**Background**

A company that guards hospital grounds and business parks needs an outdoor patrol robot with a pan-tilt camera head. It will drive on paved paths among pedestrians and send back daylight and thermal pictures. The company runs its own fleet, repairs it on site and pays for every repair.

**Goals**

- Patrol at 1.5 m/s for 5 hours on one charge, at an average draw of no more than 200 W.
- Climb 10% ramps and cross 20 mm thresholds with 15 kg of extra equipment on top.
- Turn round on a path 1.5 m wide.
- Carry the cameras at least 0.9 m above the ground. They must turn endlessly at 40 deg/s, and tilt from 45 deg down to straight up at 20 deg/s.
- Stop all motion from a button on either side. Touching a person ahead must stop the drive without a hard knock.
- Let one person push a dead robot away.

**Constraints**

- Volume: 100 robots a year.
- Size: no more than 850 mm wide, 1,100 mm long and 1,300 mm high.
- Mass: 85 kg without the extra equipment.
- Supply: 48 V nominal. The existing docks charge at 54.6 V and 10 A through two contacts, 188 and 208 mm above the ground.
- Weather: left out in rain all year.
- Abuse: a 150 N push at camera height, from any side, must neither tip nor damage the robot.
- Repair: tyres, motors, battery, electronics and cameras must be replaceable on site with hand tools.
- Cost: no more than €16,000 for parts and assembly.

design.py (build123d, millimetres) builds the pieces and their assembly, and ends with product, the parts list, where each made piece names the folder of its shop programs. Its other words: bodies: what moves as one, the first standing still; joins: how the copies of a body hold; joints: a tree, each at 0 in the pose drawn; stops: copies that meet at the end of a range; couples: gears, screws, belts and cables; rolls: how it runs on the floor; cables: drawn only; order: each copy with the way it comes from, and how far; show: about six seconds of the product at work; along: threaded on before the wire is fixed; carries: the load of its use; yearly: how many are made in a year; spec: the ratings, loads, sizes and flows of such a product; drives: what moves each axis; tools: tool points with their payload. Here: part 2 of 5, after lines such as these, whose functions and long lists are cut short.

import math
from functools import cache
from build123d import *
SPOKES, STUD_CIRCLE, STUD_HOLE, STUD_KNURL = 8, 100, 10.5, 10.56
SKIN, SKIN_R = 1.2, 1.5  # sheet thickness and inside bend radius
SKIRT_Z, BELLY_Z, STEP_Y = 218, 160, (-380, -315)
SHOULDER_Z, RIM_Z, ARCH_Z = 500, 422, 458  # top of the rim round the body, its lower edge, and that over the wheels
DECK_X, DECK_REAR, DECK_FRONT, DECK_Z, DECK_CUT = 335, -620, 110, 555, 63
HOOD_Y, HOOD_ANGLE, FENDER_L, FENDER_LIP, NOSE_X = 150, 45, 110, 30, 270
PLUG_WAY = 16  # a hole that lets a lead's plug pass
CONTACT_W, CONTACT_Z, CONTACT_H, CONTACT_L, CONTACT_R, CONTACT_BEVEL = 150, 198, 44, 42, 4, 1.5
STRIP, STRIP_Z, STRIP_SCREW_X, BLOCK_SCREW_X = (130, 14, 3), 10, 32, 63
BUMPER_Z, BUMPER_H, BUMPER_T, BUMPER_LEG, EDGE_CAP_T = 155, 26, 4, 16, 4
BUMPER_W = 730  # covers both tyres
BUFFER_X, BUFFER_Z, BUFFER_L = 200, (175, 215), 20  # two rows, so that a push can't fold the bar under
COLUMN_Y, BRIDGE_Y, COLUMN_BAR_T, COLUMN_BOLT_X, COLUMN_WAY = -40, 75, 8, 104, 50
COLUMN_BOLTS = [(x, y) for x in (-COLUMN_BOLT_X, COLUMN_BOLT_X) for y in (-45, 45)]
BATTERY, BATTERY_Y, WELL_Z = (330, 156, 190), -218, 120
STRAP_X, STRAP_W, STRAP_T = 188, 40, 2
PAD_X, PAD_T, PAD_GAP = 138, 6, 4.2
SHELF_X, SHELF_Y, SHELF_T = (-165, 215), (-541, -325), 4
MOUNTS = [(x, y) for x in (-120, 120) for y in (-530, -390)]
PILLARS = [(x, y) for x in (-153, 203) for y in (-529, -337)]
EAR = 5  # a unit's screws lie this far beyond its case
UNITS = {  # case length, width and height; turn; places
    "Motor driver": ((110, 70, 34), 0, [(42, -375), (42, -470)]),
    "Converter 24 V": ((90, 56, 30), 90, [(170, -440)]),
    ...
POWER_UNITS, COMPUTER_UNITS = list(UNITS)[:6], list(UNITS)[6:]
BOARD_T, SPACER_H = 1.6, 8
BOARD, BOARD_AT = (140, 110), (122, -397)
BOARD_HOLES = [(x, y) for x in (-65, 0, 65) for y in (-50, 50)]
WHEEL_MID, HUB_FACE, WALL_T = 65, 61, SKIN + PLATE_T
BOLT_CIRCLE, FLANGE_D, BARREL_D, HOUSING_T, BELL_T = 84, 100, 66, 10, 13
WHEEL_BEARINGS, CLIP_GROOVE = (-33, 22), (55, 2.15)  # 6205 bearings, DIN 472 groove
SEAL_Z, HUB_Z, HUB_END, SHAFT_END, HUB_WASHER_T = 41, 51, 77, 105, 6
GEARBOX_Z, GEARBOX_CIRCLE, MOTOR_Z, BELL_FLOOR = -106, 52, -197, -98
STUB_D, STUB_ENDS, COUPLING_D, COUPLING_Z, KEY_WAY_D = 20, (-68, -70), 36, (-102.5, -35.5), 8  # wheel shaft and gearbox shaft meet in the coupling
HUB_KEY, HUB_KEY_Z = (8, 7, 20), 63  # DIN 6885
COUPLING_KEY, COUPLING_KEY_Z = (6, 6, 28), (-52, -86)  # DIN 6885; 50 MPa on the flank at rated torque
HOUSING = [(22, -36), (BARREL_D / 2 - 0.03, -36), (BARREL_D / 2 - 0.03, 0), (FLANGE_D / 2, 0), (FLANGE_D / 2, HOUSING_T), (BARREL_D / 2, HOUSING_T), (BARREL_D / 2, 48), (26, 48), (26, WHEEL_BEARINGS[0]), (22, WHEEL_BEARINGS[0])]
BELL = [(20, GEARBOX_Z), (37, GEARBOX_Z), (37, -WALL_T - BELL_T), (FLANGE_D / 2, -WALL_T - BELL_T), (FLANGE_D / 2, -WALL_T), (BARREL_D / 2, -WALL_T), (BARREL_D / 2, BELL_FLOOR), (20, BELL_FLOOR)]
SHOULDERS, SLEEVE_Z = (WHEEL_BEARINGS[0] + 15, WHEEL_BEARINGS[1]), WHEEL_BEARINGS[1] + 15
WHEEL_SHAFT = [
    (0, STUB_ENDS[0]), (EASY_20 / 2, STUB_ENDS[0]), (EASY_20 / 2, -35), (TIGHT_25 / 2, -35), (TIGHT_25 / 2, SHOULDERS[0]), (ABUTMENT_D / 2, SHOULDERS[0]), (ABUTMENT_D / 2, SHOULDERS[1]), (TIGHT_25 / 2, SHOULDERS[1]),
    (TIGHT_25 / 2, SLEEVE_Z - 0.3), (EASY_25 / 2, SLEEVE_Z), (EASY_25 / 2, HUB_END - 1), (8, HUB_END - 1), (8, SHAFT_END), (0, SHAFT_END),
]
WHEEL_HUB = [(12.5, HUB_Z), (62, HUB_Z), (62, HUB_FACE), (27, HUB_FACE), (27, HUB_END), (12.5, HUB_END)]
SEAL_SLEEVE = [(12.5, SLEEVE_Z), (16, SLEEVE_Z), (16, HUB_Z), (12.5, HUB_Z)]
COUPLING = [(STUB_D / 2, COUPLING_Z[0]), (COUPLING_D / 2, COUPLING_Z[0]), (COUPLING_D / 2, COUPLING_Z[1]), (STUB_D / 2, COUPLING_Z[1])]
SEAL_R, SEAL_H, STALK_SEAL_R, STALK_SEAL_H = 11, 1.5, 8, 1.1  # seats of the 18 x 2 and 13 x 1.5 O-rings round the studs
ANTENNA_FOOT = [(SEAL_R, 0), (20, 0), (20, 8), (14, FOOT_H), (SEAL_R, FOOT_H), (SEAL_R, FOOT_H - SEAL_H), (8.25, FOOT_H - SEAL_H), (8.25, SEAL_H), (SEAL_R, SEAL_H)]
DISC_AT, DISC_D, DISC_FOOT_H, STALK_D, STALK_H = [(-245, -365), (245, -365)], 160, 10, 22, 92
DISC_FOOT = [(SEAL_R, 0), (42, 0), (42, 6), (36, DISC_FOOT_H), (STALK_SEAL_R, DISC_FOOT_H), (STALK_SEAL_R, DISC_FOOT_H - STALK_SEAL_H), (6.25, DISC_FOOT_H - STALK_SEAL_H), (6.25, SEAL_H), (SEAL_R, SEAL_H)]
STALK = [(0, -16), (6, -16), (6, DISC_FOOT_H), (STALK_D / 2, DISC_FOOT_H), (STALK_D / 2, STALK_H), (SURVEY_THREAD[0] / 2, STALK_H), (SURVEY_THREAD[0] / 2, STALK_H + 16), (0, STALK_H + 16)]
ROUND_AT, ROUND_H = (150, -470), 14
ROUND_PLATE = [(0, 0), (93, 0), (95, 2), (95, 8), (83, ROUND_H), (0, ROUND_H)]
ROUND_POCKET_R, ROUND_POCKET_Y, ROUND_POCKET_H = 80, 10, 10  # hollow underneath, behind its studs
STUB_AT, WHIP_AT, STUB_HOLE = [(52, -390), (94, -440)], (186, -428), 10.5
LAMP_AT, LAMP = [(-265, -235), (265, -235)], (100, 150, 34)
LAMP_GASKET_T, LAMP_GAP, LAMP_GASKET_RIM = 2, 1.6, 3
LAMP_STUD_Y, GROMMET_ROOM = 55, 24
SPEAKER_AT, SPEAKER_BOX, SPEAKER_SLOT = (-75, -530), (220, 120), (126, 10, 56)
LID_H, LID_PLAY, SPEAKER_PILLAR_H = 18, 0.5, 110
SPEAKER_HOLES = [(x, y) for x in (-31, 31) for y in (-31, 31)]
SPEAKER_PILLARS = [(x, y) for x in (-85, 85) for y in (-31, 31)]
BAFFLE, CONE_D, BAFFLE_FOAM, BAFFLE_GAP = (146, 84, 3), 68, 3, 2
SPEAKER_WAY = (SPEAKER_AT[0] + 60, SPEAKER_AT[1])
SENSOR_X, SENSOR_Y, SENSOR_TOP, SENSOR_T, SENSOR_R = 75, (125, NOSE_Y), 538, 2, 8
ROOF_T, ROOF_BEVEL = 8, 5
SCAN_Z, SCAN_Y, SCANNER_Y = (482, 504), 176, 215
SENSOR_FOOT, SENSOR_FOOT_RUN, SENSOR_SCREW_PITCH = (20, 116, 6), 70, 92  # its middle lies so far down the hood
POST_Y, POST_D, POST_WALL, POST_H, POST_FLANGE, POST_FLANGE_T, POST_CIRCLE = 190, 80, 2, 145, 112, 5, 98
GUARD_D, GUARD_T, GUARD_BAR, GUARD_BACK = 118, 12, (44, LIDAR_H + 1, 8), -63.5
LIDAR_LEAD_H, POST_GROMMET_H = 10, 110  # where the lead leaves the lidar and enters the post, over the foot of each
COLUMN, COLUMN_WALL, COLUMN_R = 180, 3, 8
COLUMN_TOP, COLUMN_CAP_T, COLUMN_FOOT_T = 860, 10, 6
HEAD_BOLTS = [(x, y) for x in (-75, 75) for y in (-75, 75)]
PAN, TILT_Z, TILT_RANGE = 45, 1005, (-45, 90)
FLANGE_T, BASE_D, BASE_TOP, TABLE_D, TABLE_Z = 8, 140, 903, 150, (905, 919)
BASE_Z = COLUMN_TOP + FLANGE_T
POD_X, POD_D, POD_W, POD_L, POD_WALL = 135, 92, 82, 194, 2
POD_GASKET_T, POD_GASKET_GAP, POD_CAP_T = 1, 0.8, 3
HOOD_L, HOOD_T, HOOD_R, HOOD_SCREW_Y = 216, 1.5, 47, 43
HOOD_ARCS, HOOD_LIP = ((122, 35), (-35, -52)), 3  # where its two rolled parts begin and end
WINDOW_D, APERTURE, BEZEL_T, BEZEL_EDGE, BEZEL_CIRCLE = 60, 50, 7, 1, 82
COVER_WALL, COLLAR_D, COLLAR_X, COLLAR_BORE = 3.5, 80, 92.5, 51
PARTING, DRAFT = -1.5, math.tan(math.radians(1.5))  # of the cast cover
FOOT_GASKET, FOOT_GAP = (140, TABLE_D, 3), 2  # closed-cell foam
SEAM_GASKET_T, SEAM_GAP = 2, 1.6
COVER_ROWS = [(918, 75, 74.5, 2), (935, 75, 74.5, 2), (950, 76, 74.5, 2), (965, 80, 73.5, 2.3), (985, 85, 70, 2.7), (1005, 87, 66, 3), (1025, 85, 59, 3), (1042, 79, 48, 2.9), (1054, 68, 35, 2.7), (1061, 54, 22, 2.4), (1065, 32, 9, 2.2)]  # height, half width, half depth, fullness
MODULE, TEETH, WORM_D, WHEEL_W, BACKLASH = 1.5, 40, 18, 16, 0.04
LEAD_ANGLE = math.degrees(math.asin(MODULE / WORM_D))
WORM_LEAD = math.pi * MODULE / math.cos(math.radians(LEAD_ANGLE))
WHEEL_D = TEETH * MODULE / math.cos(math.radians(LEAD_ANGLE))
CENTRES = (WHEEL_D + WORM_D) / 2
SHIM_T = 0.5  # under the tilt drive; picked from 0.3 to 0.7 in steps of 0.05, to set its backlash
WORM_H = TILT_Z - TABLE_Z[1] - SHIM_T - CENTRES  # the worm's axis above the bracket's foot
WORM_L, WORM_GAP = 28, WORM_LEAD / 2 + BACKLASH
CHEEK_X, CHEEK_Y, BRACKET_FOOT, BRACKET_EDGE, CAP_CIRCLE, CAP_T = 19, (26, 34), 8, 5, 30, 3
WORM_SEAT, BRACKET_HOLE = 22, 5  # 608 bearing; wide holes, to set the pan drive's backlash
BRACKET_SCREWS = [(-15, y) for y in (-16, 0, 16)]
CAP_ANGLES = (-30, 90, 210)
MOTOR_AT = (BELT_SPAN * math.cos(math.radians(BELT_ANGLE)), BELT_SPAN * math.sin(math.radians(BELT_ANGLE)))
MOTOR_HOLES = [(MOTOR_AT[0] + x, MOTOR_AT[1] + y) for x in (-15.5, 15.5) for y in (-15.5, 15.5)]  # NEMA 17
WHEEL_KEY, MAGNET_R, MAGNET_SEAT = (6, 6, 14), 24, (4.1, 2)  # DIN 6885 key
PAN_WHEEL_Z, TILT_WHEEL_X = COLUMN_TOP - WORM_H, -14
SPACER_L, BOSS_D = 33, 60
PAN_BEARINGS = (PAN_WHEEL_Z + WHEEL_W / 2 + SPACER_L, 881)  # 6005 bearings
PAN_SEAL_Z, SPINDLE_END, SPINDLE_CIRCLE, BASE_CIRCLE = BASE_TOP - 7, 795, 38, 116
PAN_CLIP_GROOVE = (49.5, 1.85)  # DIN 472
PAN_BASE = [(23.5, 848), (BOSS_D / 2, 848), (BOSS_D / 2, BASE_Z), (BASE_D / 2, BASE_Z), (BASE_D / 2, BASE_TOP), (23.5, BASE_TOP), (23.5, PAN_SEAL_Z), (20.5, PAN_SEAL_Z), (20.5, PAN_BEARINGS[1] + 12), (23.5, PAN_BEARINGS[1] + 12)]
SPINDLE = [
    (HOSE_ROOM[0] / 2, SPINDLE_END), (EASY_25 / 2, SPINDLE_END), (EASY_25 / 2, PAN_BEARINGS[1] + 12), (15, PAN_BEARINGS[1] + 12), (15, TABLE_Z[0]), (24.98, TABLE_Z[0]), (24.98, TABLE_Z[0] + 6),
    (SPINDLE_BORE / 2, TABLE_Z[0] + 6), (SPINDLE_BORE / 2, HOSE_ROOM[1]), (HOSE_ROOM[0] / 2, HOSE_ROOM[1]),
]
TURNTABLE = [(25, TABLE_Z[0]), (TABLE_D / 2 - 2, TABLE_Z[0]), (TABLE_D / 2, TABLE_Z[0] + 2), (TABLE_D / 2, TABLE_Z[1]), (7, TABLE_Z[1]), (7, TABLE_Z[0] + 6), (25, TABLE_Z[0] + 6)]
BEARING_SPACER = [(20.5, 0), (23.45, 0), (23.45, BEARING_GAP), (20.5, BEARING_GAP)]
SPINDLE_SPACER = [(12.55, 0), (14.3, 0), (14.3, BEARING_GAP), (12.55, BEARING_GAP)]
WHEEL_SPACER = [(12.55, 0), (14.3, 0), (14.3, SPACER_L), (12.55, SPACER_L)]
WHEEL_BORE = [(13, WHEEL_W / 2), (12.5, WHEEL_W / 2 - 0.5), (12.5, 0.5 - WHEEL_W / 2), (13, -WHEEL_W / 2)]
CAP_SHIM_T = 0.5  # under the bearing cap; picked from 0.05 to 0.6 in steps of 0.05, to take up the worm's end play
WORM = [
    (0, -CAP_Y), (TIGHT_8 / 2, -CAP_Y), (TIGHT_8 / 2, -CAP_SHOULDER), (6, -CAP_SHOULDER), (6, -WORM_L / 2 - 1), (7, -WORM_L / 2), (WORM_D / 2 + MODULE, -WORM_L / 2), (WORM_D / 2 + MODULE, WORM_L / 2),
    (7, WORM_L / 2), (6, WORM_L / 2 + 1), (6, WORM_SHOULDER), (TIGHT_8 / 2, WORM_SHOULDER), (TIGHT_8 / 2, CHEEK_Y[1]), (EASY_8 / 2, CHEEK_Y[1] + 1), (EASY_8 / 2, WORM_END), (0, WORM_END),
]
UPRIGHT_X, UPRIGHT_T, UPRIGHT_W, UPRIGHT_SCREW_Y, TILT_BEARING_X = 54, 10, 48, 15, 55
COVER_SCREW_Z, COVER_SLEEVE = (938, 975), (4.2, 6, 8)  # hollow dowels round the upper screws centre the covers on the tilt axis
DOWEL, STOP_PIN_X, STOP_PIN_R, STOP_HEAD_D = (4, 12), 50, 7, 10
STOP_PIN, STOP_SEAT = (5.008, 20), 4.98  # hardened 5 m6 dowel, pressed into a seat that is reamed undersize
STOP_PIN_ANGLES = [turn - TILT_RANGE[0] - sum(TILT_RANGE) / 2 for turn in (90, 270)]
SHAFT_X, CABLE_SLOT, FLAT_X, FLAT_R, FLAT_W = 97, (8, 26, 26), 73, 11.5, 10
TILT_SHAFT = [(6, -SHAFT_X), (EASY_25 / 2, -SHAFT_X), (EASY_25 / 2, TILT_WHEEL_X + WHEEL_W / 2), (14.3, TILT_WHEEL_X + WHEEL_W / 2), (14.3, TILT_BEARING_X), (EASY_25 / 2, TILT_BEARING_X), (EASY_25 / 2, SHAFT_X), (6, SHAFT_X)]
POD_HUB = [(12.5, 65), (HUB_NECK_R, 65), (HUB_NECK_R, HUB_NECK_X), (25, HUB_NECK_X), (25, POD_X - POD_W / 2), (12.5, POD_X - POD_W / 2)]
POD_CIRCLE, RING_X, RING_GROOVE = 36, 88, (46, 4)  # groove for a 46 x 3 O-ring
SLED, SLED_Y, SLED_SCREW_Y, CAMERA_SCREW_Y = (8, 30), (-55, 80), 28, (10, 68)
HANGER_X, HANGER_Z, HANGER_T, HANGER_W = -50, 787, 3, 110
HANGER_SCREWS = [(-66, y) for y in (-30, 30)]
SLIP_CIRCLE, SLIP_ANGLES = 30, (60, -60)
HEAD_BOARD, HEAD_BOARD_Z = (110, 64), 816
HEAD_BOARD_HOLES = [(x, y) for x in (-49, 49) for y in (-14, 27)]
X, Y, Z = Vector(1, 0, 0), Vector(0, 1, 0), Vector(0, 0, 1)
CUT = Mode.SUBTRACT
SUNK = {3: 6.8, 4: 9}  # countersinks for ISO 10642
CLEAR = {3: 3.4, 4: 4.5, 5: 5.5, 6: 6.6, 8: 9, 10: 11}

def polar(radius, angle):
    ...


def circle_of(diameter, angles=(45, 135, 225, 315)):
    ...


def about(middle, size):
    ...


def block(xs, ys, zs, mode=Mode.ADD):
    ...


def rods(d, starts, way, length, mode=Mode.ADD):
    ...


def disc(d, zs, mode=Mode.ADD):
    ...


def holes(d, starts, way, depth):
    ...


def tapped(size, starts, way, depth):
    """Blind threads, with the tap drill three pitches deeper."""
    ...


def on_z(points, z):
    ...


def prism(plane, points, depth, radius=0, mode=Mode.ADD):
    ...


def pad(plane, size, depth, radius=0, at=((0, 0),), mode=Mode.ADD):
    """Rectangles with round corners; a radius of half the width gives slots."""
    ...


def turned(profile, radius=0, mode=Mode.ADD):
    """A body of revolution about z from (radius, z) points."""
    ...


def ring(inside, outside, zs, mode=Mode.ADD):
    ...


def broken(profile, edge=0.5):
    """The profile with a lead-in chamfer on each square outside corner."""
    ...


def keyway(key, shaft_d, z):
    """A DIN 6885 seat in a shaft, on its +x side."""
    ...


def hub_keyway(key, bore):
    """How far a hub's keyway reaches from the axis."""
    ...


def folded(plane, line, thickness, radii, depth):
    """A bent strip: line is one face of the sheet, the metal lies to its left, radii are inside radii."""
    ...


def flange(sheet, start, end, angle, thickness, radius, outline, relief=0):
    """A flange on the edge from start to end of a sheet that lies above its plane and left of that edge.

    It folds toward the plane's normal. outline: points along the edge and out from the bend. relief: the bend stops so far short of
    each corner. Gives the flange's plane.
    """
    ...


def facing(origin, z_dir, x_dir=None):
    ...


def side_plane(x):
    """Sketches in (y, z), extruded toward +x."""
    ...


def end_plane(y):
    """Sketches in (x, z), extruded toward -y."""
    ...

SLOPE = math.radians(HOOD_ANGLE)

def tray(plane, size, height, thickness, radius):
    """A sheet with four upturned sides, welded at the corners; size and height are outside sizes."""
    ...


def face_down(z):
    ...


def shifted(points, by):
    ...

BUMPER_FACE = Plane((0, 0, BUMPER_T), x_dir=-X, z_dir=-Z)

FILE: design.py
@cache
def make_bumper_bar():
    """Its lower edge is folded back for stiffness"""
    ear, x, y = BUFFER_Z[1] - BUMPER_Z + 15, BUMPER_W / 2, BUMPER_H / 2
    half = [(x, -y), (x, y), (BUFFER_X + 30, y), (BUFFER_X + 14, ear), (BUFFER_X - 14, ear), (BUFFER_X - 30, y)]
    with BuildPart() as bar:
        prism(BUMPER_FACE, half + [(-u, v) for u, v in reversed(half)], BUMPER_T)
        fillet(bar.edges().filter_by(Axis.Z).filter_by_position(Axis.Y, 0, ear), 4)
        flange(BUMPER_FACE, (-x, -y), (x, -y), 90, BUMPER_T, BUMPER_T, [(0, 0), (BUMPER_W, 0), (BUMPER_W - 8, BUMPER_LEG), (8, BUMPER_LEG)])
        holes(CLEAR[6], [(s * BUFFER_X, z - BUMPER_Z, 0) for s in (-1, 1) for z in BUFFER_Z], Z, BUMPER_T)
    return bar.part


STRIP_SCREWS = [(x, y) for y in (-STRIP_Z, STRIP_Z) for x in (-STRIP_SCREW_X, STRIP_SCREW_X)]
STRIP_SEAT, STRIP_SINK = (STRIP[0] + 0.6, STRIP[1] + 0.6, 2.3), 2
BLOCK_SCREWS, BLOCK_PILOT = [(-BLOCK_SCREW_X, 0), (BLOCK_SCREW_X, 0)], (3.4, 15)
STRIP_SLEEVE, STRIP_SLEEVE_HOLE = (4.3, 8, CONTACT_L - STRIP_SINK), 8.2  # brass, which carries the current and the screw's clamp past the acetal


@cache
def make_contact_block():
    """Holds the two strips that meet the charging dock."""
    with BuildPart() as holder:
        pad(Plane.XY, (CONTACT_W, CONTACT_H), CONTACT_L, CONTACT_R)
        chamfer(holder.edges().group_by(Axis.Z)[-1], CONTACT_BEVEL)
        pad(Plane.XY.offset(CONTACT_L - STRIP_SINK), STRIP_SEAT[:2], STRIP_SINK, STRIP_SEAT[2], at=[(0, -STRIP_Z), (0, STRIP_Z)], mode=CUT)
        holes(STRIP_SLEEVE_HOLE, on_z(STRIP_SCREWS, 0), Z, CONTACT_L)
        holes(BLOCK_PILOT[0], on_z(BLOCK_SCREWS, 0), Z, BLOCK_PILOT[1])
    return holder.part


@cache
def make_contact_strip():
    with BuildPart() as strip:
        pad(Plane.XY, STRIP[:2], STRIP[2], 2)
        with Locations(*[(x, 0, STRIP[2]) for x in (-STRIP_SCREW_X, STRIP_SCREW_X)]):
            CounterSinkHole(CLEAR[4] / 2, SUNK[4] / 2, counter_sink_angle=90)
    return strip.part


STRAP_TOP = WELL_Z + SKIN + BATTERY[2] + PAD_GAP


@cache
def make_battery_strap():
    """Presses the battery into its well through a foam pad near each leg"""
    x, foot = BATTERY[0] / 2 + 6, BELLY_Z + SKIN
    with BuildPart() as strap:
        line = [(-STRAP_X - 12, foot), (-x, foot), (-x, STRAP_TOP), (x, STRAP_TOP), (x, foot), (STRAP_X + 12, foot)]
        folded(end_plane(STRAP_W / 2), line, STRAP_T, [STRAP_T] * 4, STRAP_W)
        holes(CLEAR[6], [(s * STRAP_X, 0, foot) for s in (-1, 1)], Z, STRAP_T)
    return strap.part


@cache
def make_battery_pad():
    with BuildPart() as foam:
        pad(Plane.XY, (50, STRAP_W - 2), PAD_T, 3)
    return foam.part


def unit_screws(names):
    return [shifted([polar(s * (size[0] / 2 + EAR), turn)], at)[0] for size, turn, places in map(UNITS.get, names) for at in places for s in (-1, 1)]


def shelf():
    """A plate under z = 0, with a notch for the cables that come up through the floor."""
    (left, right), (rear, front) = SHELF_X, SHELF_Y
    prism(Plane.XY.offset(-SHELF_T), [(left, rear), (-22, rear), (-22, rear + 22), (22, rear + 22), (22, rear), (right, rear), (right, front), (left, front)], SHELF_T, 5)


@cache
def make_power_plate():
    """Spreads the heat of drivers and converters"""
    with BuildPart() as plate:
        shelf()
        holes(CLEAR[6], on_z(MOUNTS, 0), -Z, SHELF_T)
        holes(CLEAR[5], on_z(PILLARS, 0), -Z, SHELF_T)
        holes(4, on_z(unit_screws(POWER_UNITS), 0), -Z, SHELF_T)
    return plate.part


@cache
def make_computer_plate():
    with BuildPart() as plate:
        shelf()
        pad(Plane.XY.offset(-SHELF_T), (110, 80), SHELF_T, 10, at=[BOARD_AT], mode=CUT)
        for (length, width, _), _, places in map(UNITS.get, COMPUTER_UNITS):
            pad(Plane.XY.offset(-SHELF_T), (length - 24, width - 24), SHELF_T, 10, at=places, mode=CUT)
        holes(CLEAR[5], on_z(PILLARS, 0), -Z, SHELF_T)
        holes(4, on_z(unit_screws(COMPUTER_UNITS), 0), -Z, SHELF_T)
        holes(3, on_z(shifted(BOARD_HOLES, BOARD_AT), 0), -Z, SHELF_T)
    return plate.part


def bare_board(size, screws):
    with BuildPart() as board:
        pad(Plane.XY, size, BOARD_T)
        holes(3.2, on_z(screws, 0), Z, BOARD_T)
    return board.part


@cache
def make_controller_board():
    return bare_board(BOARD, BOARD_HOLES)


@cache
def make_head_board():
    return bare_board(HEAD_BOARD, HEAD_BOARD_HOLES)


# Wheel drive


@cache
def make_bearing_housing():
    with BuildPart() as housing:
        turned(broken(HOUSING))
        disc(CLIP_GROOVE[0], (SLEEVE_Z, SLEEVE_Z + CLIP_GROOVE[1]), CUT)
        holes(CLEAR[8], on_z(circle_of(BOLT_CIRCLE), 0), Z, HOUSING_T)
    return housing.part


@cache
def make_motor_bell():
    with BuildPart() as bell:
        turned(broken(BELL))
        holes(8, on_z(circle_of(BOLT_CIRCLE), -WALL_T), -Z, BELL_T)
        holes(CLEAR[5], on_z(circle_of(GEARBOX_CIRCLE), GEARBOX_Z), Z, BELL_FLOOR - GEARBOX_Z)
        holes(KEY_WAY_D, [(0, 0, COUPLING_KEY_Z[0])], X, FLANGE_D / 2)  # way to the coupling's set screw
    return bell.part


SHAFT_RELIEF = (13, (HUB_END - 1, HUB_END + 3))


@cache
def make_wheel_shaft():
    with BuildPart() as shaft:
        turned(broken(WHEEL_SHAFT, 1))
        ring(SHAFT_RELIEF[0], 17, SHAFT_RELIEF[1], CUT)
        keyway(HUB_KEY, 25, HUB_KEY_Z)
        keyway(COUPLING_KEY, STUB_D, COUPLING_KEY_Z[0])
    return shaft.part


HUB_WINDOW, HUB_WINDOWS = 28, circle_of(88, (0, 90, 180, 270))


@cache
def make_wheel_hub():
    with BuildPart() as hub:
        turned(broken(WHEEL_HUB))
        block((0, hub_keyway(HUB_KEY, 25)), about(0, HUB_KEY[0]), (HUB_Z, HUB_END), CUT)
        holes(STUD_HOLE, on_z(circle_of(STUD_CIRCLE), HUB_Z), Z, HUB_FACE - HUB_Z)
        holes(HUB_WINDOW, on_z(HUB_WINDOWS, HUB_Z), Z, HUB_FACE - HUB_Z)
    return hub.part


def plain_turned(profile, edge=0.5):
    with BuildPart() as piece:
        turned(broken(profile, edge))
    return piece.part


@cache
def make_seal_sleeve():
    return plain_turned(SEAL_SLEEVE)


@cache
def make_coupling():
    """A set screw bears on each key, so that the joint can't knock when the drive reverses."""
    with BuildPart() as coupling:
        turned(broken(COUPLING))
        block((0, hub_keyway(COUPLING_KEY, STUB_D)), about(0, COUPLING_KEY[0]), COUPLING_Z, CUT)
        holes(5, [(0, 0, z) for z in COUPLING_KEY_Z], X, COUPLING_D / 2)
    return coupling.part


# Fittings on the deck and the nose


@cache
def make_antenna_foot():
    return plain_turned(ANTENNA_FOOT, 0.3)


@cache
def make_disc_foot():
    return plain_turned(DISC_FOOT, 0.3)


STALK_RELIEFS = [(9.4, (DISC_FOOT_H - 4, DISC_FOOT_H)), (12.6, (STALK_H, STALK_H + 4))]


@cache
def make_stalk():
    with BuildPart() as stalk:
        turned(broken(STALK, 1))
        for d, zs in STALK_RELIEFS:
            ring(d, 17, zs, CUT)
    return stalk.part


ROUND_HOLES = shifted([STUB_AT[1], WHIP_AT], (-ROUND_AT[0], -ROUND_AT[1]))


@cache
def round_pocket():
    with BuildSketch() as outline:
        Circle(ROUND_POCKET_R)
        with Locations((0, ROUND_POCKET_Y)):
            Rectangle(2 * ROUND_POCKET_R, ROUND_POCKET_R, align=(Align.CENTER, Align.MIN), mode=CUT)
    return outline.sketch


@cache
def make_round_plate():
    """Ground plane under a stub antenna and the whip, whose studs hold it."""
    outline = round_pocket()
    with BuildSketch() as pocket:
        add(outline)
        fillet(pocket.vertices().group_by(Axis.Y)[-1], 8)
    with BuildPart() as plate:
        turned(ROUND_PLATE)
        extrude(pocket.sketch, ROUND_POCKET_H, dir=Z, mode=CUT)
        holes(STUB_HOLE, on_z(ROUND_HOLES, 0), Z, ROUND_H)
        holes(2 * SEAL_R, on_z(ROUND_HOLES, 0), Z, SEAL_H)
    return plate.part


@cache
def make_lamp_gasket():
    with BuildPart() as gasket:
        pad(Plane.XY, [side + 2 * LAMP_GASKET_RIM for side in LAMP[:2]], LAMP_GASKET_T, 12 + LAMP_GASKET_RIM)
        pad(Plane.XY, (LAMP[0] - 24, 2 * LAMP_STUD_Y - 16), LAMP_GASKET_T, 8, mode=CUT)
        holes(CLEAR[4], [(0, s * LAMP_STUD_Y, 0) for s in (-1, 1)], Z, LAMP_GASKET_T)
    return gasket.part


LID_Z = SPEAKER_PILLAR_H + 2 * SKIN
SPEAKER_WALL = SKIN + LID_PLAY - SPEAKER_BOX[1] / 2  # outer face of the slotted wall
SPEAKER_STUDS = [(x, SPEAKER_WALL, SPEAKER_SLOT[2] + z) for x, z in SPEAKER_HOLES]


@cache
def make_speaker_box():
    length, width = SPEAKER_BOX
    with BuildPart() as box:
        tray(Plane.XY, (length - 2 * (SKIN + LID_PLAY), width - 2 * (SKIN + LID_PLAY)), LID_Z - 4, SKIN, SKIN_R)
        pad(end_plane(SPEAKER_WALL + SKIN), SPEAKER_SLOT[:2], SKIN, SPEAKER_SLOT[1] / 2, at=[(0, SPEAKER_SLOT[2])], mode=CUT)
        holes(4, SPEAKER_STUDS, Y, SKIN)
        holes(3, [(0, SPEAKER_WALL, SPEAKER_SLOT[2] - CONE_D / 2 + 1.5)], Y, SKIN)  # drains the room before the cone
        holes(CLEAR[4], on_z(SPEAKER_PILLARS, 0), Z, SKIN)
        holes(GROMMET_ROOM, [(SPEAKER_WAY[0] - SPEAKER_AT[0], 0, 0)], Z, SKIN)  # round the deck's grommet
    return box.part


@cache
def make_speaker_lid():
    with BuildPart() as lid:
        tray(face_down(LID_Z), SPEAKER_BOX, LID_H, SKIN, SKIN_R)
        holes(CLEAR[4], on_z(SPEAKER_PILLARS, LID_Z), -Z, SKIN)
    return lid.part


def baffle_plate(thickness):
    pad(Plane.XY, BAFFLE[:2], thickness, 6)
    disc(CONE_D, (0, thickness), CUT)
    holes(CLEAR[4], on_z(SPEAKER_HOLES, 0), Z, thickness)


@cache
def make_baffle():
    """Covers the slot from inside: the cone's front works into the slot alone, its back into the shut box"""
    with BuildPart() as baffle:
        baffle_plate(BAFFLE[2])
    return baffle.part


@cache
def make_baffle_gasket():
    with BuildPart() as gasket:
        baffle_plate(BAFFLE_FOAM)
        pad(Plane.XY, (SPEAKER_SLOT[0] + 2, SPEAKER_SLOT[1] + 2), BAFFLE_FOAM, SPEAKER_SLOT[1], mode=CUT)
    return gasket.part


SCANNER_SCREWS = [(x, SCANNER_Y) for x in (-18, 18)]
POST_SCREWS = shifted(circle_of(POST_CIRCLE), (0, POST_Y))
POST_WAY, POST_WAY_D = (0, POST_Y - 22), 20
ROOF_Z, ROOF = SENSOR_TOP - ROOF_T, (2 * SENSOR_X, SENSOR_Y[1] - SENSOR_Y[0])


def sensor_band(rear, low):
    """A U round the housing's sides and front, up to the roof."""
    line = [(SENSOR_X, rear), (SENSOR_X, SENSOR_Y[1]), (-SENSOR_X, SENSOR_Y[1]), (-SENSOR_X, rear)]
    folded(Plane.XY.offset(low), line, SENSOR_T, [SENSOR_R - SENSOR_T] * 2, ROOF_Z - low)


@cache
def make_sensor_wall():
    """Stands on the hood; the scanning lidar looks out over it, and rain drains at its front corners."""
    (rear, front), on_hood = SENSOR_Y, lambda y: SHOULDER_Z - (y - HOOD_Y) * math.tan(SLOPE)
    low, corner = on_hood(front - SENSOR_T), front - SENSOR_R - 1
    with BuildPart() as wall:
        sensor_band(rear + SENSOR_R, low)
        for x in (-SENSOR_X, SENSOR_X - SENSOR_R - 1):
            prism(side_plane(x), [(rear, SHOULDER_Z), (HOOD_Y, SHOULDER_Z), (corner, on_hood(corner)), (front, on_hood(corner)), (front, low), (rear, low)], SENSOR_R + 1, mode=CUT)
        block((-SENSOR_X, SENSOR_X), (SCAN_Y, front), (SCAN_Z[0], ROOF_Z), CUT)
    return wall.part


@cache
def make_sensor_brow():
    """Over the scanning lidar's slot."""
    with BuildPart() as brow:
        sensor_band(SCAN_Y, SCAN_Z[1])
    return brow.part


@cache
def make_sensor_back():
    """Closes the wall behind, in a plane of its own: x across, y up"""
    with BuildPart() as back:
        pad(Plane.XY, (2 * (SENSOR_X - SENSOR_T), ROOF_Z - SHOULDER_Z), SENSOR_T)
    return back.part


@cache
def make_sensor_foot():
    with BuildPart() as foot:
        pad(Plane.XY, SENSOR_FOOT[:2], SENSOR_FOOT[2], 2)
        holes(5, [(0, y, 0) for y in about(0, SENSOR_SCREW_PITCH)], Z, SENSOR_FOOT[2])
    return foot.part


@cache
def make_sensor_roof():
    """The scanning lidar hangs under it and the post stands on it."""
    with BuildPart() as roof:
        pad(Plane.XY.offset(ROOF_Z), ROOF, ROOF_T, SENSOR_R, at=[(0, sum(SENSOR_Y) / 2)])
        chamfer(roof.edges().group_by(Axis.Z)[-1], ROOF_BEVEL)
        holes(4, on_z(POST_SCREWS, ROOF_Z), Z, ROOF_T)
        holes(CLEAR[3], on_z(SCANNER_SCREWS, ROOF_Z), Z, ROOF_T)
        holes(POST_WAY_D, on_z([POST_WAY], ROOF_Z), Z, ROOF_T)
    return roof.part


@cache
def make_lidar_post():
    with BuildPart() as post:
        ring(POST_D - 2 * POST_WALL, POST_D, (0, POST_H))
        holes(PLUG_WAY, [(0, 0, POST_GROMMET_H)], -Y, POST_D / 2)
    return post.part


@cache
def make_post_flange():
    with BuildPart() as plate:
        ring(POST_D - 6, POST_FLANGE, (0, POST_FLANGE_T))
        holes(CLEAR[4], on_z(circle_of(POST_CIRCLE), 0), Z, POST_FLANGE_T)
    return plate.part


def guard_plate(bore, thickness):
    """A ring with a tab for the bar behind the lidar."""
    pad(Plane.XY, (GUARD_BAR[0], 16), thickness, at=[(0, GUARD_BACK + 8)])
    ring(bore, GUARD_D, (0, thickness))


@cache
def make_lidar_flange():
    with BuildPart() as plate:
        guard_plate(POST_D - 6, POST_FLANGE_T)
        holes(CLEAR[4], on_z(circle_of(POST_CIRCLE), 0), Z, POST_FLANGE_T)
    return plate.part


@cache
def make_guard_bar():
    with BuildPart() as bar:
        pad(Plane.XY, GUARD_BAR[:2], GUARD_BAR[2])
        pad(Plane.XY, (PLUG_WAY, 2 * LIDAR_LEAD_H + PLUG_WAY), GUARD_BAR[2], PLUG_WAY / 2, at=[(0, GUARD_BAR[1] / 2)], mode=CUT)  # way for the lidar's lead
    return bar.part


@cache
def make_guard_ring():
    """Keeps knocks off the lidar's top."""
    with BuildPart() as guard:
        guard_plate(84, GUARD_T)
    return guard.part


# Column

COLUMN_L = COLUMN_TOP - COLUMN_CAP_T - DECK_Z - COLUMN_FOOT_T


@cache
def make_column_tube():
    with BuildPart() as tube:
        pad(Plane.XY, (COLUMN, COLUMN), COLUMN_L, COLUMN_R)
        pad(Plane.XY, (COLUMN - 2 * COLUMN_WALL,) * 2, COLUMN_L, COLUMN_R - COLUMN_WALL, mode=CUT)
    return tube.part


@cache
def make_column_foot():
    """Its bolts lie outside the tube, so that column and head come off as one"""
    with BuildPart() as foot:
        pad(Plane.XY, (2 * COLUMN_BOLT_X + 28, COLUMN + 12), COLUMN_FOOT_T, 20)
        pad(Plane.XY, (COLUMN - 36,) * 2, COLUMN_FOOT_T, 20, mode=CUT)
        holes(CLEAR[8], on_z(COLUMN_BOLTS, 0), Z, COLUMN_FOOT_T)
    return foot.part


@cache
def make_column_cap():
    way, cut = 78, 56  # the pan drive hangs through it
    with BuildPart() as cap:
        pad(Plane.XY, (COLUMN, COLUMN), COLUMN_CAP_T, COLUMN_R)
        prism(Plane.XY, [(way, -cut), (way, cut), (cut, way), (-cut, way), (-way, cut), (-way, -cut), (-cut, -way), (cut, -way)], COLUMN_CAP_T, 5, CUT)
        holes(6, on_z(HEAD_BOLTS, 0), Z, COLUMN_CAP_T)
    return cap.part


# Pan axis. The head's pieces are drawn about the pan axis, at their heights above the floor.

PAN_BRACKET_SCREWS = [(CENTRES - x, y) for x, y in BRACKET_SCREWS]
TILT_BRACKET_SCREWS = shifted(BRACKET_SCREWS, (TILT_WHEEL_X, 0))
UPRIGHT_SCREWS = [(s * (UPRIGHT_X + UPRIGHT_T / 2), y) for s in (-1, 1) for y in (-UPRIGHT_SCREW_Y, UPRIGHT_SCREW_Y)]
UPRIGHT_DOWELS = [(s * (UPRIGHT_X + UPRIGHT_T / 2), 0) for s in (-1, 1)]
BASE_POCKET, BASE_POCKETS = (25, 29), circle_of(102, [a + s * 17 for a in (0, 90, 180, 270) for s in (-1, 1)])
SINK_D, SINK = 8, 4.5  # M4 counterbore
BASE_THREAD, FOOT_THREAD, EDGE_THREAD, HUB_THREAD = 12, 9, 14, 9  # depths of blind threads
FOOT_DOWEL_DEPTH, HUB_DOWEL_DEPTH = 7, 10


@cache
def make_pan_flange():
    with BuildPart() as plate:
        pad(Plane.XY, (COLUMN, COLUMN), FLANGE_T, COLUMN_R)
        disc(BOSS_D + 0.4, (0, FLANGE_T), CUT)
        holes(CLEAR[6], on_z(HEAD_BOLTS, 0), Z, FLANGE_T)
        holes(CLEAR[5], on_z(circle_of(BASE_CIRCLE), 0), Z, FLANGE_T)
        holes(4, on_z(PAN_BRACKET_SCREWS + HANGER_SCREWS, 0), Z, FLANGE_T)
    return plate.part


@cache
def make_pan_base():
    with BuildPart() as base:
        turned(broken(PAN_BASE))
        disc(PAN_CLIP_GROOVE[0], (PAN_BEARINGS[0] - PAN_CLIP_GROOVE[1], PAN_BEARINGS[0]), CUT)
        tapped(5, on_z(circle_of(BASE_CIRCLE), BASE_Z), Z, BASE_THREAD)
        holes(BASE_POCKET[0], on_z(BASE_POCKETS, BASE_Z), Z, BASE_POCKET[1])
    return base.part


SPINDLE_THREAD = (SPINDLE_END, PAN_WHEEL_Z - WHEEL_W / 2)
SPINDLE_RELIEF = (22.7, (SPINDLE_THREAD[1] - 2.5, SPINDLE_THREAD[1] + 0.5))
PAN_KEY_Z = PAN_WHEEL_Z + 1


@cache
def make_pan_spindle():
    with BuildPart() as spindle:
        turned(broken(SPINDLE))
        ring(SPINDLE_RELIEF[0], 26, SPINDLE_RELIEF[1], CUT)
        keyway(WHEEL_KEY, 25, PAN_KEY_Z)
        holes(4, on_z(circle_of(SPINDLE_CIRCLE), TABLE_Z[0]), Z, 6)
    return spindle.part


@cache
def make_turntable():
    low, high = TABLE_Z
    with BuildPart() as table:
        turned(broken(TURNTABLE))
        holes(CLEAR[4], on_z(circle_of(SPINDLE_CIRCLE) + UPRIGHT_SCREWS, low), Z, high - low)
        holes(SINK_D, on_z(circle_of(SPINDLE_CIRCLE), high), -Z, SINK)
        holes(SINK_D, on_z(UPRIGHT_SCREWS, low), Z, SINK)
        holes(4, on_z(TILT_BRACKET_SCREWS, low), Z, high - low)
        holes(DOWEL[0], on_z(UPRIGHT_DOWELS, low), Z, high - low)
    return table.part


@cache
def make_bearing_spacer():
    return plain_turned(BEARING_SPACER, 0.3)


@cache
def make_spindle_spacer():
    return plain_turned(SPINDLE_SPACER, 0.3)


@cache
def make_wheel_spacer():
    return plain_turned(WHEEL_SPACER, 0.3)


HOME_AT = (-MAGNET_R, 0)
TILT_HOME_AT = polar(MAGNET_R, 180 + TILT_RANGE[0])  # the tilt's home is its lower end, so the search always runs downward
UPRIGHT_TAP = polar(MAGNET_R, -90 - TILT_RANGE[0])  # the same place on an upright: home switch in the left one, stop screw in the right one


@cache
def make_slip_ring_bracket():
    """Hangs under the pan flange; carries slip ring, home switch and head board"""
    with BuildPart() as bracket:
        line = [(HANGER_X - 24, COLUMN_TOP - HANGER_T), (HANGER_X - HANGER_T, COLUMN_TOP - HANGER_T), (HANGER_X - HANGER_T, HANGER_Z), (20, HANGER_Z)]
        folded(end_plane(HANGER_W / 2), line, HANGER_T, [HANGER_T] * 2, HANGER_W)
        for s in (-1, 1):
            prism(Plane.XY.offset(HANGER_Z), [(HANGER_X + 14, s * HANGER_W / 2), (0, s * 22), (20, s * 22), (20, s * HANGER_W / 2)], HANGER_T, mode=CUT)
        holes(CLEAR[4], on_z(HANGER_SCREWS, COLUMN_TOP), -Z, HANGER_T)
        holes(22.4, [(0, 0, HANGER_Z)], Z, HANGER_T)
        holes(3, on_z(circle_of(SLIP_CIRCLE, SLIP_ANGLES), HANGER_Z), Z, HANGER_T)
        holes(6, on_z([HOME_AT], HANGER_Z), Z, HANGER_T)
        holes(3, [(HANGER_X, -u, HEAD_BOARD_Z + v) for u, v in HEAD_BOARD_HOLES], -X, HANGER_T)
    return bracket.part


# Worm drive, the same for pan and tilt


@cache
def make_worm_bracket():
    """The worm's axis runs along y, WORM_H above the foot."""
    inner, outer = CHEEK_Y
    with BuildPart() as bracket:
        block((-CHEEK_X, CHEEK_X), (-outer, outer), (0, WORM_H + CHEEK_X))
        block((-CHEEK_X, CHEEK_X), (-inner, inner), (BRACKET_FOOT, WORM_H + CHEEK_X), CUT)
        pad(Plane.XY, (2 * CHEEK_X, 2 * inner), BRACKET_FOOT, 5, at=[(BRACKET_EDGE + CHEEK_X, 0)], mode=CUT)
        holes(WORM_SEAT, [(0, -outer, WORM_H)], Y, 2 * outer)
        chamfer([e for e in bracket.edges().filter_by(GeomType.CIRCLE) if abs(e.arc_center.Y) > inner + 1], 0.5)
        holes(3, [(x, -outer, WORM_H + z) for x, z in circle_of(CAP_CIRCLE, CAP_ANGLES)], Y, 2 * outer)
        holes(BRACKET_HOLE, on_z(BRACKET_SCREWS, 0), Z, BRACKET_FOOT)
    return bracket.part


@cache
def make_bracket_shim():
    inner, outer = CHEEK_Y
    with BuildPart() as shim:
        pad(Plane.XY, (2 * CHEEK_X, 2 * outer), SHIM_T, 1)
        pad(Plane.XY, (2 * CHEEK_X, 2 * inner), SHIM_T, 5, at=[(BRACKET_EDGE + CHEEK_X, 0)], mode=CUT)
        holes(BRACKET_HOLE, on_z(BRACKET_SCREWS, 0), Z, SHIM_T)
    return shim.part


WORM_ROOT = WORM_D / 2 - 1.25 * MODULE
FLANK = math.tan(math.radians(20))


@cache
def make_worm():
    """Single start, right hand; a gap faces +x at z = 0. Case hardened and polished; it is run in with its wheel and packed with worm gear grease."""
    tip = WORM_D / 2 + MODULE + 0.3
    start = -4 * WORM_LEAD
    half = lambda r: WORM_GAP / 2 + (r - WORM_D / 2) * FLANK
    with BuildSketch(Plane.XZ) as gap:
        Polygon((WORM_ROOT, start - half(WORM_ROOT)), (tip, start - half(tip)), (tip, start + half(tip)), (WORM_ROOT, start + half(WORM_ROOT)), align=None)
    turn = sweep(gap.sketch, Helix(WORM_LEAD, WORM_LEAD, WORM_D / 2, center=(0, 0, start)), is_frenet=True)
    with BuildPart() as worm:
        with Locations(Rot(0, 0, 100)):
            add(plain_turned(WORM))
        for k in range(8):
            add(turn.moved(Pos(0, 0, k * WORM_LEAD)), mode=CUT)
    return worm.part


def gear_outline(z):
    """The worm wheel's involute section at height z; at z = 0 a tooth points along +x."""
    pitch, helix = WHEEL_D / 2, math.radians(LEAD_ANGLE)
    pressure = math.atan(FLANK / math.cos(helix))
    base, root, tip = pitch * math.cos(pressure), pitch - 1.25 * MODULE, pitch + MODULE
    involute = lambda a: math.tan(a) - a
    half = lambda r: math.degrees((math.pi * pitch / TEETH - BACKLASH) / (2 * pitch) + involute(pressure) - involute(math.acos(min(base / r, 1))))
    edges = []
    for k in range(TEETH):
        middle = 360 * k / TEETH + math.degrees(z * math.tan(helix) / pitch)
        at = lambda r, side, turn=0: (*polar(r, middle + turn + side * half(r)), z)
        edges += [
            Edge.make_three_point_arc(at(root, -1), at(pitch, -1), at(tip, -1)), Edge.make_line(at(tip, -1), at(tip, 1)),
            Edge.make_three_point_arc(at(tip, 1), at(pitch, 1), at(root, 1)), Edge.make_line(at(root, 1), at(root, -1, 360 / TEETH)),
        ]
    return Face(Wire(edges))


@cache
def make_worm_wheel():
    sections = [gear_outline(z) for z in about(0, WHEEL_W)]
    with BuildPart() as wheel:
        loft(sections, ruled=True)
        turned([(0, WHEEL_W / 2), *WHEEL_BORE, (0, -WHEEL_W / 2)], mode=CUT)
        block((0, hub_keyway(WHEEL_KEY, 25)), about(0, WHEEL_KEY[0]), about(0, WHEEL_W), CUT)
        holes(MAGNET_SEAT[0], [(*HOME_AT, -WHEEL_W / 2)], Z, MAGNET_SEAT[1])  # seat of the home magnet
    return wheel.part


@cache
def make_motor_plate():
    """Holds the stepper, and the worm's bearing in its cheek."""
    x, y = MOTOR_AT
    with BuildPart() as plate:
        prism(Plane.XY, [(-CHEEK_X, -CHEEK_X), (x - 21, y - 21), (x + 21, y - 21), (x + 21, y + 21), (10, CHEEK_X + 1), (-CHEEK_X, CHEEK_X + 1)], CAP_T, 4)
        disc(16, (0, CAP_T), CUT)
        holes(23, [(x, y, 0)], Z, CAP_T)
        holes(CLEAR[3], on_z(circle_of(CAP_CIRCLE, CAP_ANGLES), 0), Z, CAP_T)
        holes(3.8, on_z(MOTOR_HOLES, 0), Z, CAP_T)  # wide, to tighten the belt
    return plate.part

@cache
def make_bearing_cap():
    with BuildPart() as cap:
        ring(16, 2 * CHEEK_X + 2, (0, CAP_T))
        holes(CLEAR[3], on_z(circle_of(CAP_CIRCLE, CAP_ANGLES), 0), Z, CAP_T)
    return cap.part


@cache
def make_cap_shim():
    """Lies round the bearing, which stands proud of its cheek"""
    with BuildPart() as shim:
        ring(WORM_SEAT + 1, 2 * CHEEK_X, (0, CAP_SHIM_T))
        holes(CLEAR[3], on_z(circle_of(CAP_CIRCLE, CAP_ANGLES), 0), Z, CAP_SHIM_T)
    return shim.part


# Tilt axis

UPRIGHT_H = TILT_Z - TABLE_Z[1]
SEAT_D, SEAT_WAY, SEAT_DEPTH = 36.98, 33, TILT_BEARING_X + 7 - UPRIGHT_X  # N7


@cache
def make_upright():
    """Bears the tilt shaft, whose axis is z; the foot lies toward -y"""
    half, middle = UPRIGHT_W / 2, UPRIGHT_T / 2
    with BuildPart() as upright:
        block((-half, half), (-UPRIGHT_H, 0), (0, UPRIGHT_T))
        disc(UPRIGHT_W, (0, UPRIGHT_T))
        turned([(0, 0), (SEAT_D / 2 + 0.5, 0), (SEAT_D / 2, 0.5), (SEAT_D / 2, SEAT_DEPTH), (SEAT_WAY / 2, SEAT_DEPTH), (SEAT_WAY / 2, UPRIGHT_T), (0, UPRIGHT_T)], mode=CUT)  # 6805 bearing
        tapped(4, [(s * UPRIGHT_SCREW_Y, -UPRIGHT_H, middle) for s in (-1, 1)], Y, FOOT_THREAD)
        for s in (-1, 1):
            tapped(4, [(s * half, z - TILT_Z, middle) for z in COVER_SCREW_Z], -s * X, EDGE_THREAD)
            holes(COVER_SLEEVE[1], [(s * half, COVER_SCREW_Z[1] - TILT_Z, middle)], -s * X, COVER_SLEEVE[2] / 2)
        holes(DOWEL[0], [(0, -UPRIGHT_H, middle)], Y, FOOT_DOWEL_DEPTH)
        holes(6, on_z([UPRIGHT_TAP], 0), Z, UPRIGHT_T)
    return upright.part


@cache
def make_tilt_shaft():
    """Hollow; the pods' cables go in through its slot"""
    width, length, middle = CABLE_SLOT
    with BuildPart() as shaft:
        turned(broken(TILT_SHAFT))
        keyway(WHEEL_KEY, 25, TILT_WHEEL_X)
        pad(Plane((0, 0, middle), x_dir=Z, z_dir=X), (length, width), 15, width / 2, mode=CUT)
        for s in (-1, 1):
            block((FLAT_R, 13), (-8, 8), about(s * FLAT_X, FLAT_W), CUT)  # flats for the hubs' set screws
        for angle in STOP_PIN_ANGLES:
            holes(STOP_SEAT, [(0, 0, STOP_PIN_X)], X.rotate(Axis.Z, angle), 15)
    return shaft.part


POD_DOWELS = circle_of(POD_CIRCLE, (90, 270))


@cache
def make_pod_hub():
    with BuildPart() as hub:
        turned(broken(POD_HUB))
        ring(RING_GROOVE[0], 52, about(RING_X, RING_GROOVE[1]), CUT)
        tapped(4, on_z(circle_of(POD_CIRCLE), POD_X - POD_W / 2), -Z, HUB_THREAD)
        holes(DOWEL[0], on_z(POD_DOWELS, POD_X - POD_W / 2), -Z, HUB_DOWEL_DEPTH)
        holes(6, [(0, 0, FLAT_X)], X, 26)
    return hub.part


def cover_section(z, half_x, half_y, fullness, base):
    """Half of a squared ellipse that stands on y = base; it leans toward the tilt axis by the draft"""
    turns = [math.pi * k / 16 for k in range(17)]
    swell = lambda t: (abs(math.cos(t)) ** fullness + abs(math.sin(t)) ** fullness) ** (-1 / fullness)
    lean = DRAFT * max(-1, min(1, (TILT_Z - z) / 50))
    rises = [(half_y - base) * math.sin(t) * swell(t) for t in turns]
    points = [Vector((half_x - DRAFT * rise) * math.cos(t) * swell(t), base + rise, z + lean * rise) for t, rise in zip(turns, rises)]
    curve = Edge.make_spline(points, [Vector(-DRAFT, s, s * lean) * half_y for s in (1, -1)], parameters=turns, scale=False)
    return Face(Wire([curve, Edge.make_line(points[-1], points[0])]))


def cover_body(wall):
    """One half of the head's outer body, or with a wall the room inside it."""
    rows = COVER_ROWS
    if wall:
        rows = [(rows[0][0] - 1, *rows[0][1:]), *rows[1:]]
        lean = lambda k: max(k - 5, 0) / 5  # the wall turns from upright to level toward the crown
        rows = [(z - wall * lean(k), x - wall * (1 + 0.2 * lean(k)), y - wall * (1 - 0.3 * lean(k) ** 2), n) for k, (z, x, y, n) in enumerate(rows)]
    return loft([cover_section(*row, PARTING - bool(wall)) for row in rows])


def collar(d, half_length, radius):
    """A cylinder on the parting plane, with draft on its ends."""
    with BuildPart() as body:
        rods(d, [(-2 * half_length, PARTING, TILT_Z)], X, 4 * half_length)
        prism(Plane.XY.offset(TILT_Z - d), [(s * (half_length - DRAFT * y), PARTING + y) for s, y in ((-1, -d), (1, -d), (1, d), (-1, d))], 2 * d, mode=Mode.INTERSECT)
        fillet(body.edges().filter_by(GeomType.ELLIPSE), radius)
    return body.part


COVER_SCREWS = [(s * (UPRIGHT_X + UPRIGHT_T / 2), UPRIGHT_W / 2, z) for s in (-1, 1) for z in COVER_SCREW_Z]
COVER_SEAM, COVER_SEAT, COVER_SINK_D, COVER_SPOT_D, COLLAR_CORE = SEAM_GAP / 2, 8, 8.5, 14, COLLAR_BORE - 4
COVER_DOWELS, COVER_DOWEL_DEPTH = COVER_SCREWS[1::2], COVER_SLEEVE[2] / 2 + 0.5
COVER_FOOT = TABLE_Z[1] + FOOT_GAP


@cache
def cover_outside():
    body, collars = cover_body(0), collar(COLLAR_D, COLLAR_X, 2)
    with BuildPart() as outside:
        add(collars)
        block(about(0, 200), (-50, PARTING), about(TILT_Z, 100), CUT)
        add(body)
        fillet([e for e in outside.edges().filter_by(GeomType.BSPLINE) if abs((e @ 0.5).Z - TILT_Z) < 20 and (e @ 0.5).Y > 30], 3)
    return outside.part


@cache
def cover_inside():
    """What the sand core keeps free"""
    rooms = [cover_body(COVER_WALL), collar(COLLAR_D - 2 * COVER_WALL - 1, COLLAR_X - 7, 3), collar(COLLAR_CORE, COLLAR_X + 8, 2)]
    with BuildPart() as inside:
        add(rooms)
        block(about(0, 220), (-50, PARTING - 1), about(TILT_Z, 100), CUT)
        with Locations(*[Plane((x, y + PARTING, z), z_dir=Y) for x, y, z in COVER_SCREWS]):
            Cone(6, 8, 56, align=(Align.CENTER, Align.CENTER, Align.MIN), mode=CUT)  # bosses
    return inside.part


@cache
def make_head_cover():
    """Front or rear half; the seam runs through the tilt axis."""
    outside, inside = cover_outside(), cover_inside()
    with BuildPart() as cover:
        add(outside)
        add(inside, mode=CUT)
        block(about(0, 200), (COVER_SEAM, 100), (COVER_FOOT, 1100), Mode.INTERSECT)
        holes(COLLAR_BORE, [(-100, 0, TILT_Z)], X, 200)
        holes(COVER_SPOT_D, COVER_SCREWS, -Y, 10)
        holes(CLEAR[4], COVER_SCREWS, Y, COVER_SEAT)
        holes(COVER_SLEEVE[1], COVER_DOWELS, Y, COVER_DOWEL_DEPTH)
        holes(COVER_SINK_D, [(x, y + COVER_SEAT, z) for x, y, z in COVER_SCREWS], Y, 50)
    return cover.part


def seam_gasket(seam):
    """A strip to the outline of one face of the cover's seam; it ends against the hubs' O-rings"""
    wire = seam.outer_wire()
    points = [Vector(corner) for corner in wire.vertices()]
    for edge in wire.edges():
        chords = math.ceil(edge.length / 5)
        points += [edge @ (k / chords) for k in range(1, chords)]
    points = [(p.X, p.Z) for p in sorted(points, key=wire.param_at_point)]
    with BuildPart() as gasket:
        prism(end_plane(SEAM_GASKET_T / 2), points, SEAM_GASKET_T)
    return gasket.part


def seam_faces():
    """Left side, crown, right side."""
    return make_head_cover().faces().filter_by(Axis.Y).group_by(Axis.Y)[0].sort_by(Axis.X)


@cache
def make_crown_gasket():
    return seam_gasket(seam_faces()[1])


@cache
def make_side_gasket():
    return seam_gasket(seam_faces()[2])


@cache
def make_foot_gasket():
    with BuildPart() as gasket:
        ring(*FOOT_GASKET[:2], (0, FOOT_GASKET[2]))
    return gasket.part


# Camera pods: x points outward along the tilt axis, y forward

BEZEL_ANGLES = (60, 120, 240, 300)
BEZEL_SCREWS = circle_of(BEZEL_CIRCLE, BEZEL_ANGLES)
POD_SEAT, POD_PORT, POD_CLEAR = 3.5, 2.7, 3.8  # the flat walls; screw port and clearance hole for ST3.5
POD_BORE, POD_ACCESS, WINDOW_SEAT = 25.4, 9, (WINDOW_D + 2, 4)
POD_SLOT = (6, 4.04)  # for the second dowel: it sets the pod's aim and leaves the dowels' distance free
POD_END, HOOD_X = POD_L / 2 + POD_GASKET_GAP, POD_W / 2 + POD_GASKET_GAP


@cache
def pod_outline():
    """A circle with two flats."""
    with BuildSketch() as outline:
        Circle(POD_D / 2)
        Rectangle(POD_W, POD_D + 2, mode=Mode.INTERSECT)
    return outline.sketch


@cache
def pod_profile():
    """The extruded section, with four open screw ports"""
    with BuildSketch() as room:
        Circle(POD_D / 2 - POD_WALL)
        Rectangle(POD_W - 2 * POD_SEAT, POD_D, mode=Mode.INTERSECT)
        with Locations(*[Rot(0, 0, angle) * Pos(BEZEL_CIRCLE / 2, 0) for angle in BEZEL_ANGLES]):
            Circle(3.5, mode=CUT)
            Rectangle(5, 7, align=(Align.MIN, Align.CENTER), mode=CUT)
            Circle(POD_PORT / 2)
            Rectangle(4, POD_PORT / 2, align=(Align.MAX, Align.CENTER))
    return pod_outline() - room.sketch


def pod_plate(thickness):
    """The pod's outline from y = 0 forward, with the four screw holes."""
    extrude(end_plane(thickness) * pod_outline(), thickness, dir=-Y)
    holes(POD_CLEAR, [(x, 0, z) for x, z in BEZEL_SCREWS], Y, thickness)


@cache
def make_pod_body():
    profile = pod_profile()
    with BuildPart() as pod:
        extrude(end_plane(POD_L / 2) * profile, POD_L, dir=-Y)
        holes(POD_BORE, [(-POD_W / 2, 0, 0)], X, POD_SEAT)
        holes(CLEAR[4], [(-POD_W / 2, y, z) for y, z in circle_of(POD_CIRCLE)], X, POD_SEAT)
        holes(DOWEL[0], [(-POD_W / 2, POD_CIRCLE / 2, 0)], X, POD_SEAT)
        pad(side_plane(-POD_W / 2), POD_SLOT, POD_SEAT, POD_SLOT[1] / 2, at=[(-POD_CIRCLE / 2, 0)], mode=CUT)
        holes(POD_ACCESS, [(POD_W / 2, y, z) for y, z in circle_of(POD_CIRCLE)], -X, POD_SEAT)  # way for the hub screws
        holes(CLEAR[4], [(POD_W / 2, s * HOOD_SCREW_Y, 0) for s in (-1, 1)], -X, POD_SEAT)
        with Locations(*[facing((POD_W / 2, s * SLED_SCREW_Y, 0), X) for s in (-1, 1)]):  # the sled's own screws, under the hood
            CounterSinkHole(CLEAR[4] / 2, SUNK[4] / 2, POD_SEAT + 1, 90)
    return pod.part


@cache
def make_pod_gasket():
    with BuildPart() as gasket:
        pod_plate(POD_GASKET_T)
        holes(BEZEL_CIRCLE - 10, [(0, 0, 0)], Y, POD_GASKET_T)
    return gasket.part


@cache
def make_pod_cap():
    with BuildPart() as cap:
        pod_plate(POD_CAP_T)
    return cap.part


@cache
def make_pod_bezel():
    with BuildPart() as bezel:
        pod_plate(BEZEL_T)
        chamfer(bezel.faces().sort_by(Axis.Y)[-1].outer_wire().edges(), BEZEL_EDGE)
        holes(APERTURE, [(0, 0, 0)], Y, BEZEL_T)
        holes(WINDOW_SEAT[0], [(0, 0, 0)], Y, WINDOW_SEAT[1])
    return bezel.part


@cache
def make_pod_hood():
    """Sunshield over the pod's top and outer side."""
    (top, upper), (lower, bottom) = HOOD_ARCS
    apex = lambda a, b: polar(HOOD_R / math.cos(math.radians(a - b) / 2), (a + b) / 2)
    tip = lambda angle, side: shifted([polar(HOOD_R, angle)], polar(HOOD_LIP, angle + 90 * side))[0]
    kink = (HOOD_R - HOOD_X * math.cos(math.radians(upper))) / math.sin(math.radians(upper))
    with BuildPart() as hood:
        line = [tip(top, 1), apex(top, upper), (HOOD_X, kink), (HOOD_X, -kink), apex(lower, bottom), tip(bottom, -1)]
        folded(end_plane(HOOD_L / 2), line, HOOD_T, [HOOD_R, 2, 2, HOOD_R], HOOD_L)
        corners = [Vector(x, y, z) for x, z in (line[0], line[-1]) for y in about(0, HOOD_L)]
        fillet([e for e in hood.edges() if e.length < HOOD_T + 0.1 and any(e.distance_to(corner) < 0.01 for corner in corners)], HOOD_LIP - 0.5)
        holes(CLEAR[4], [(HOOD_X, s * HOOD_SCREW_Y, 0) for s in (-1, 1)], X, HOOD_T)
    return hood.part
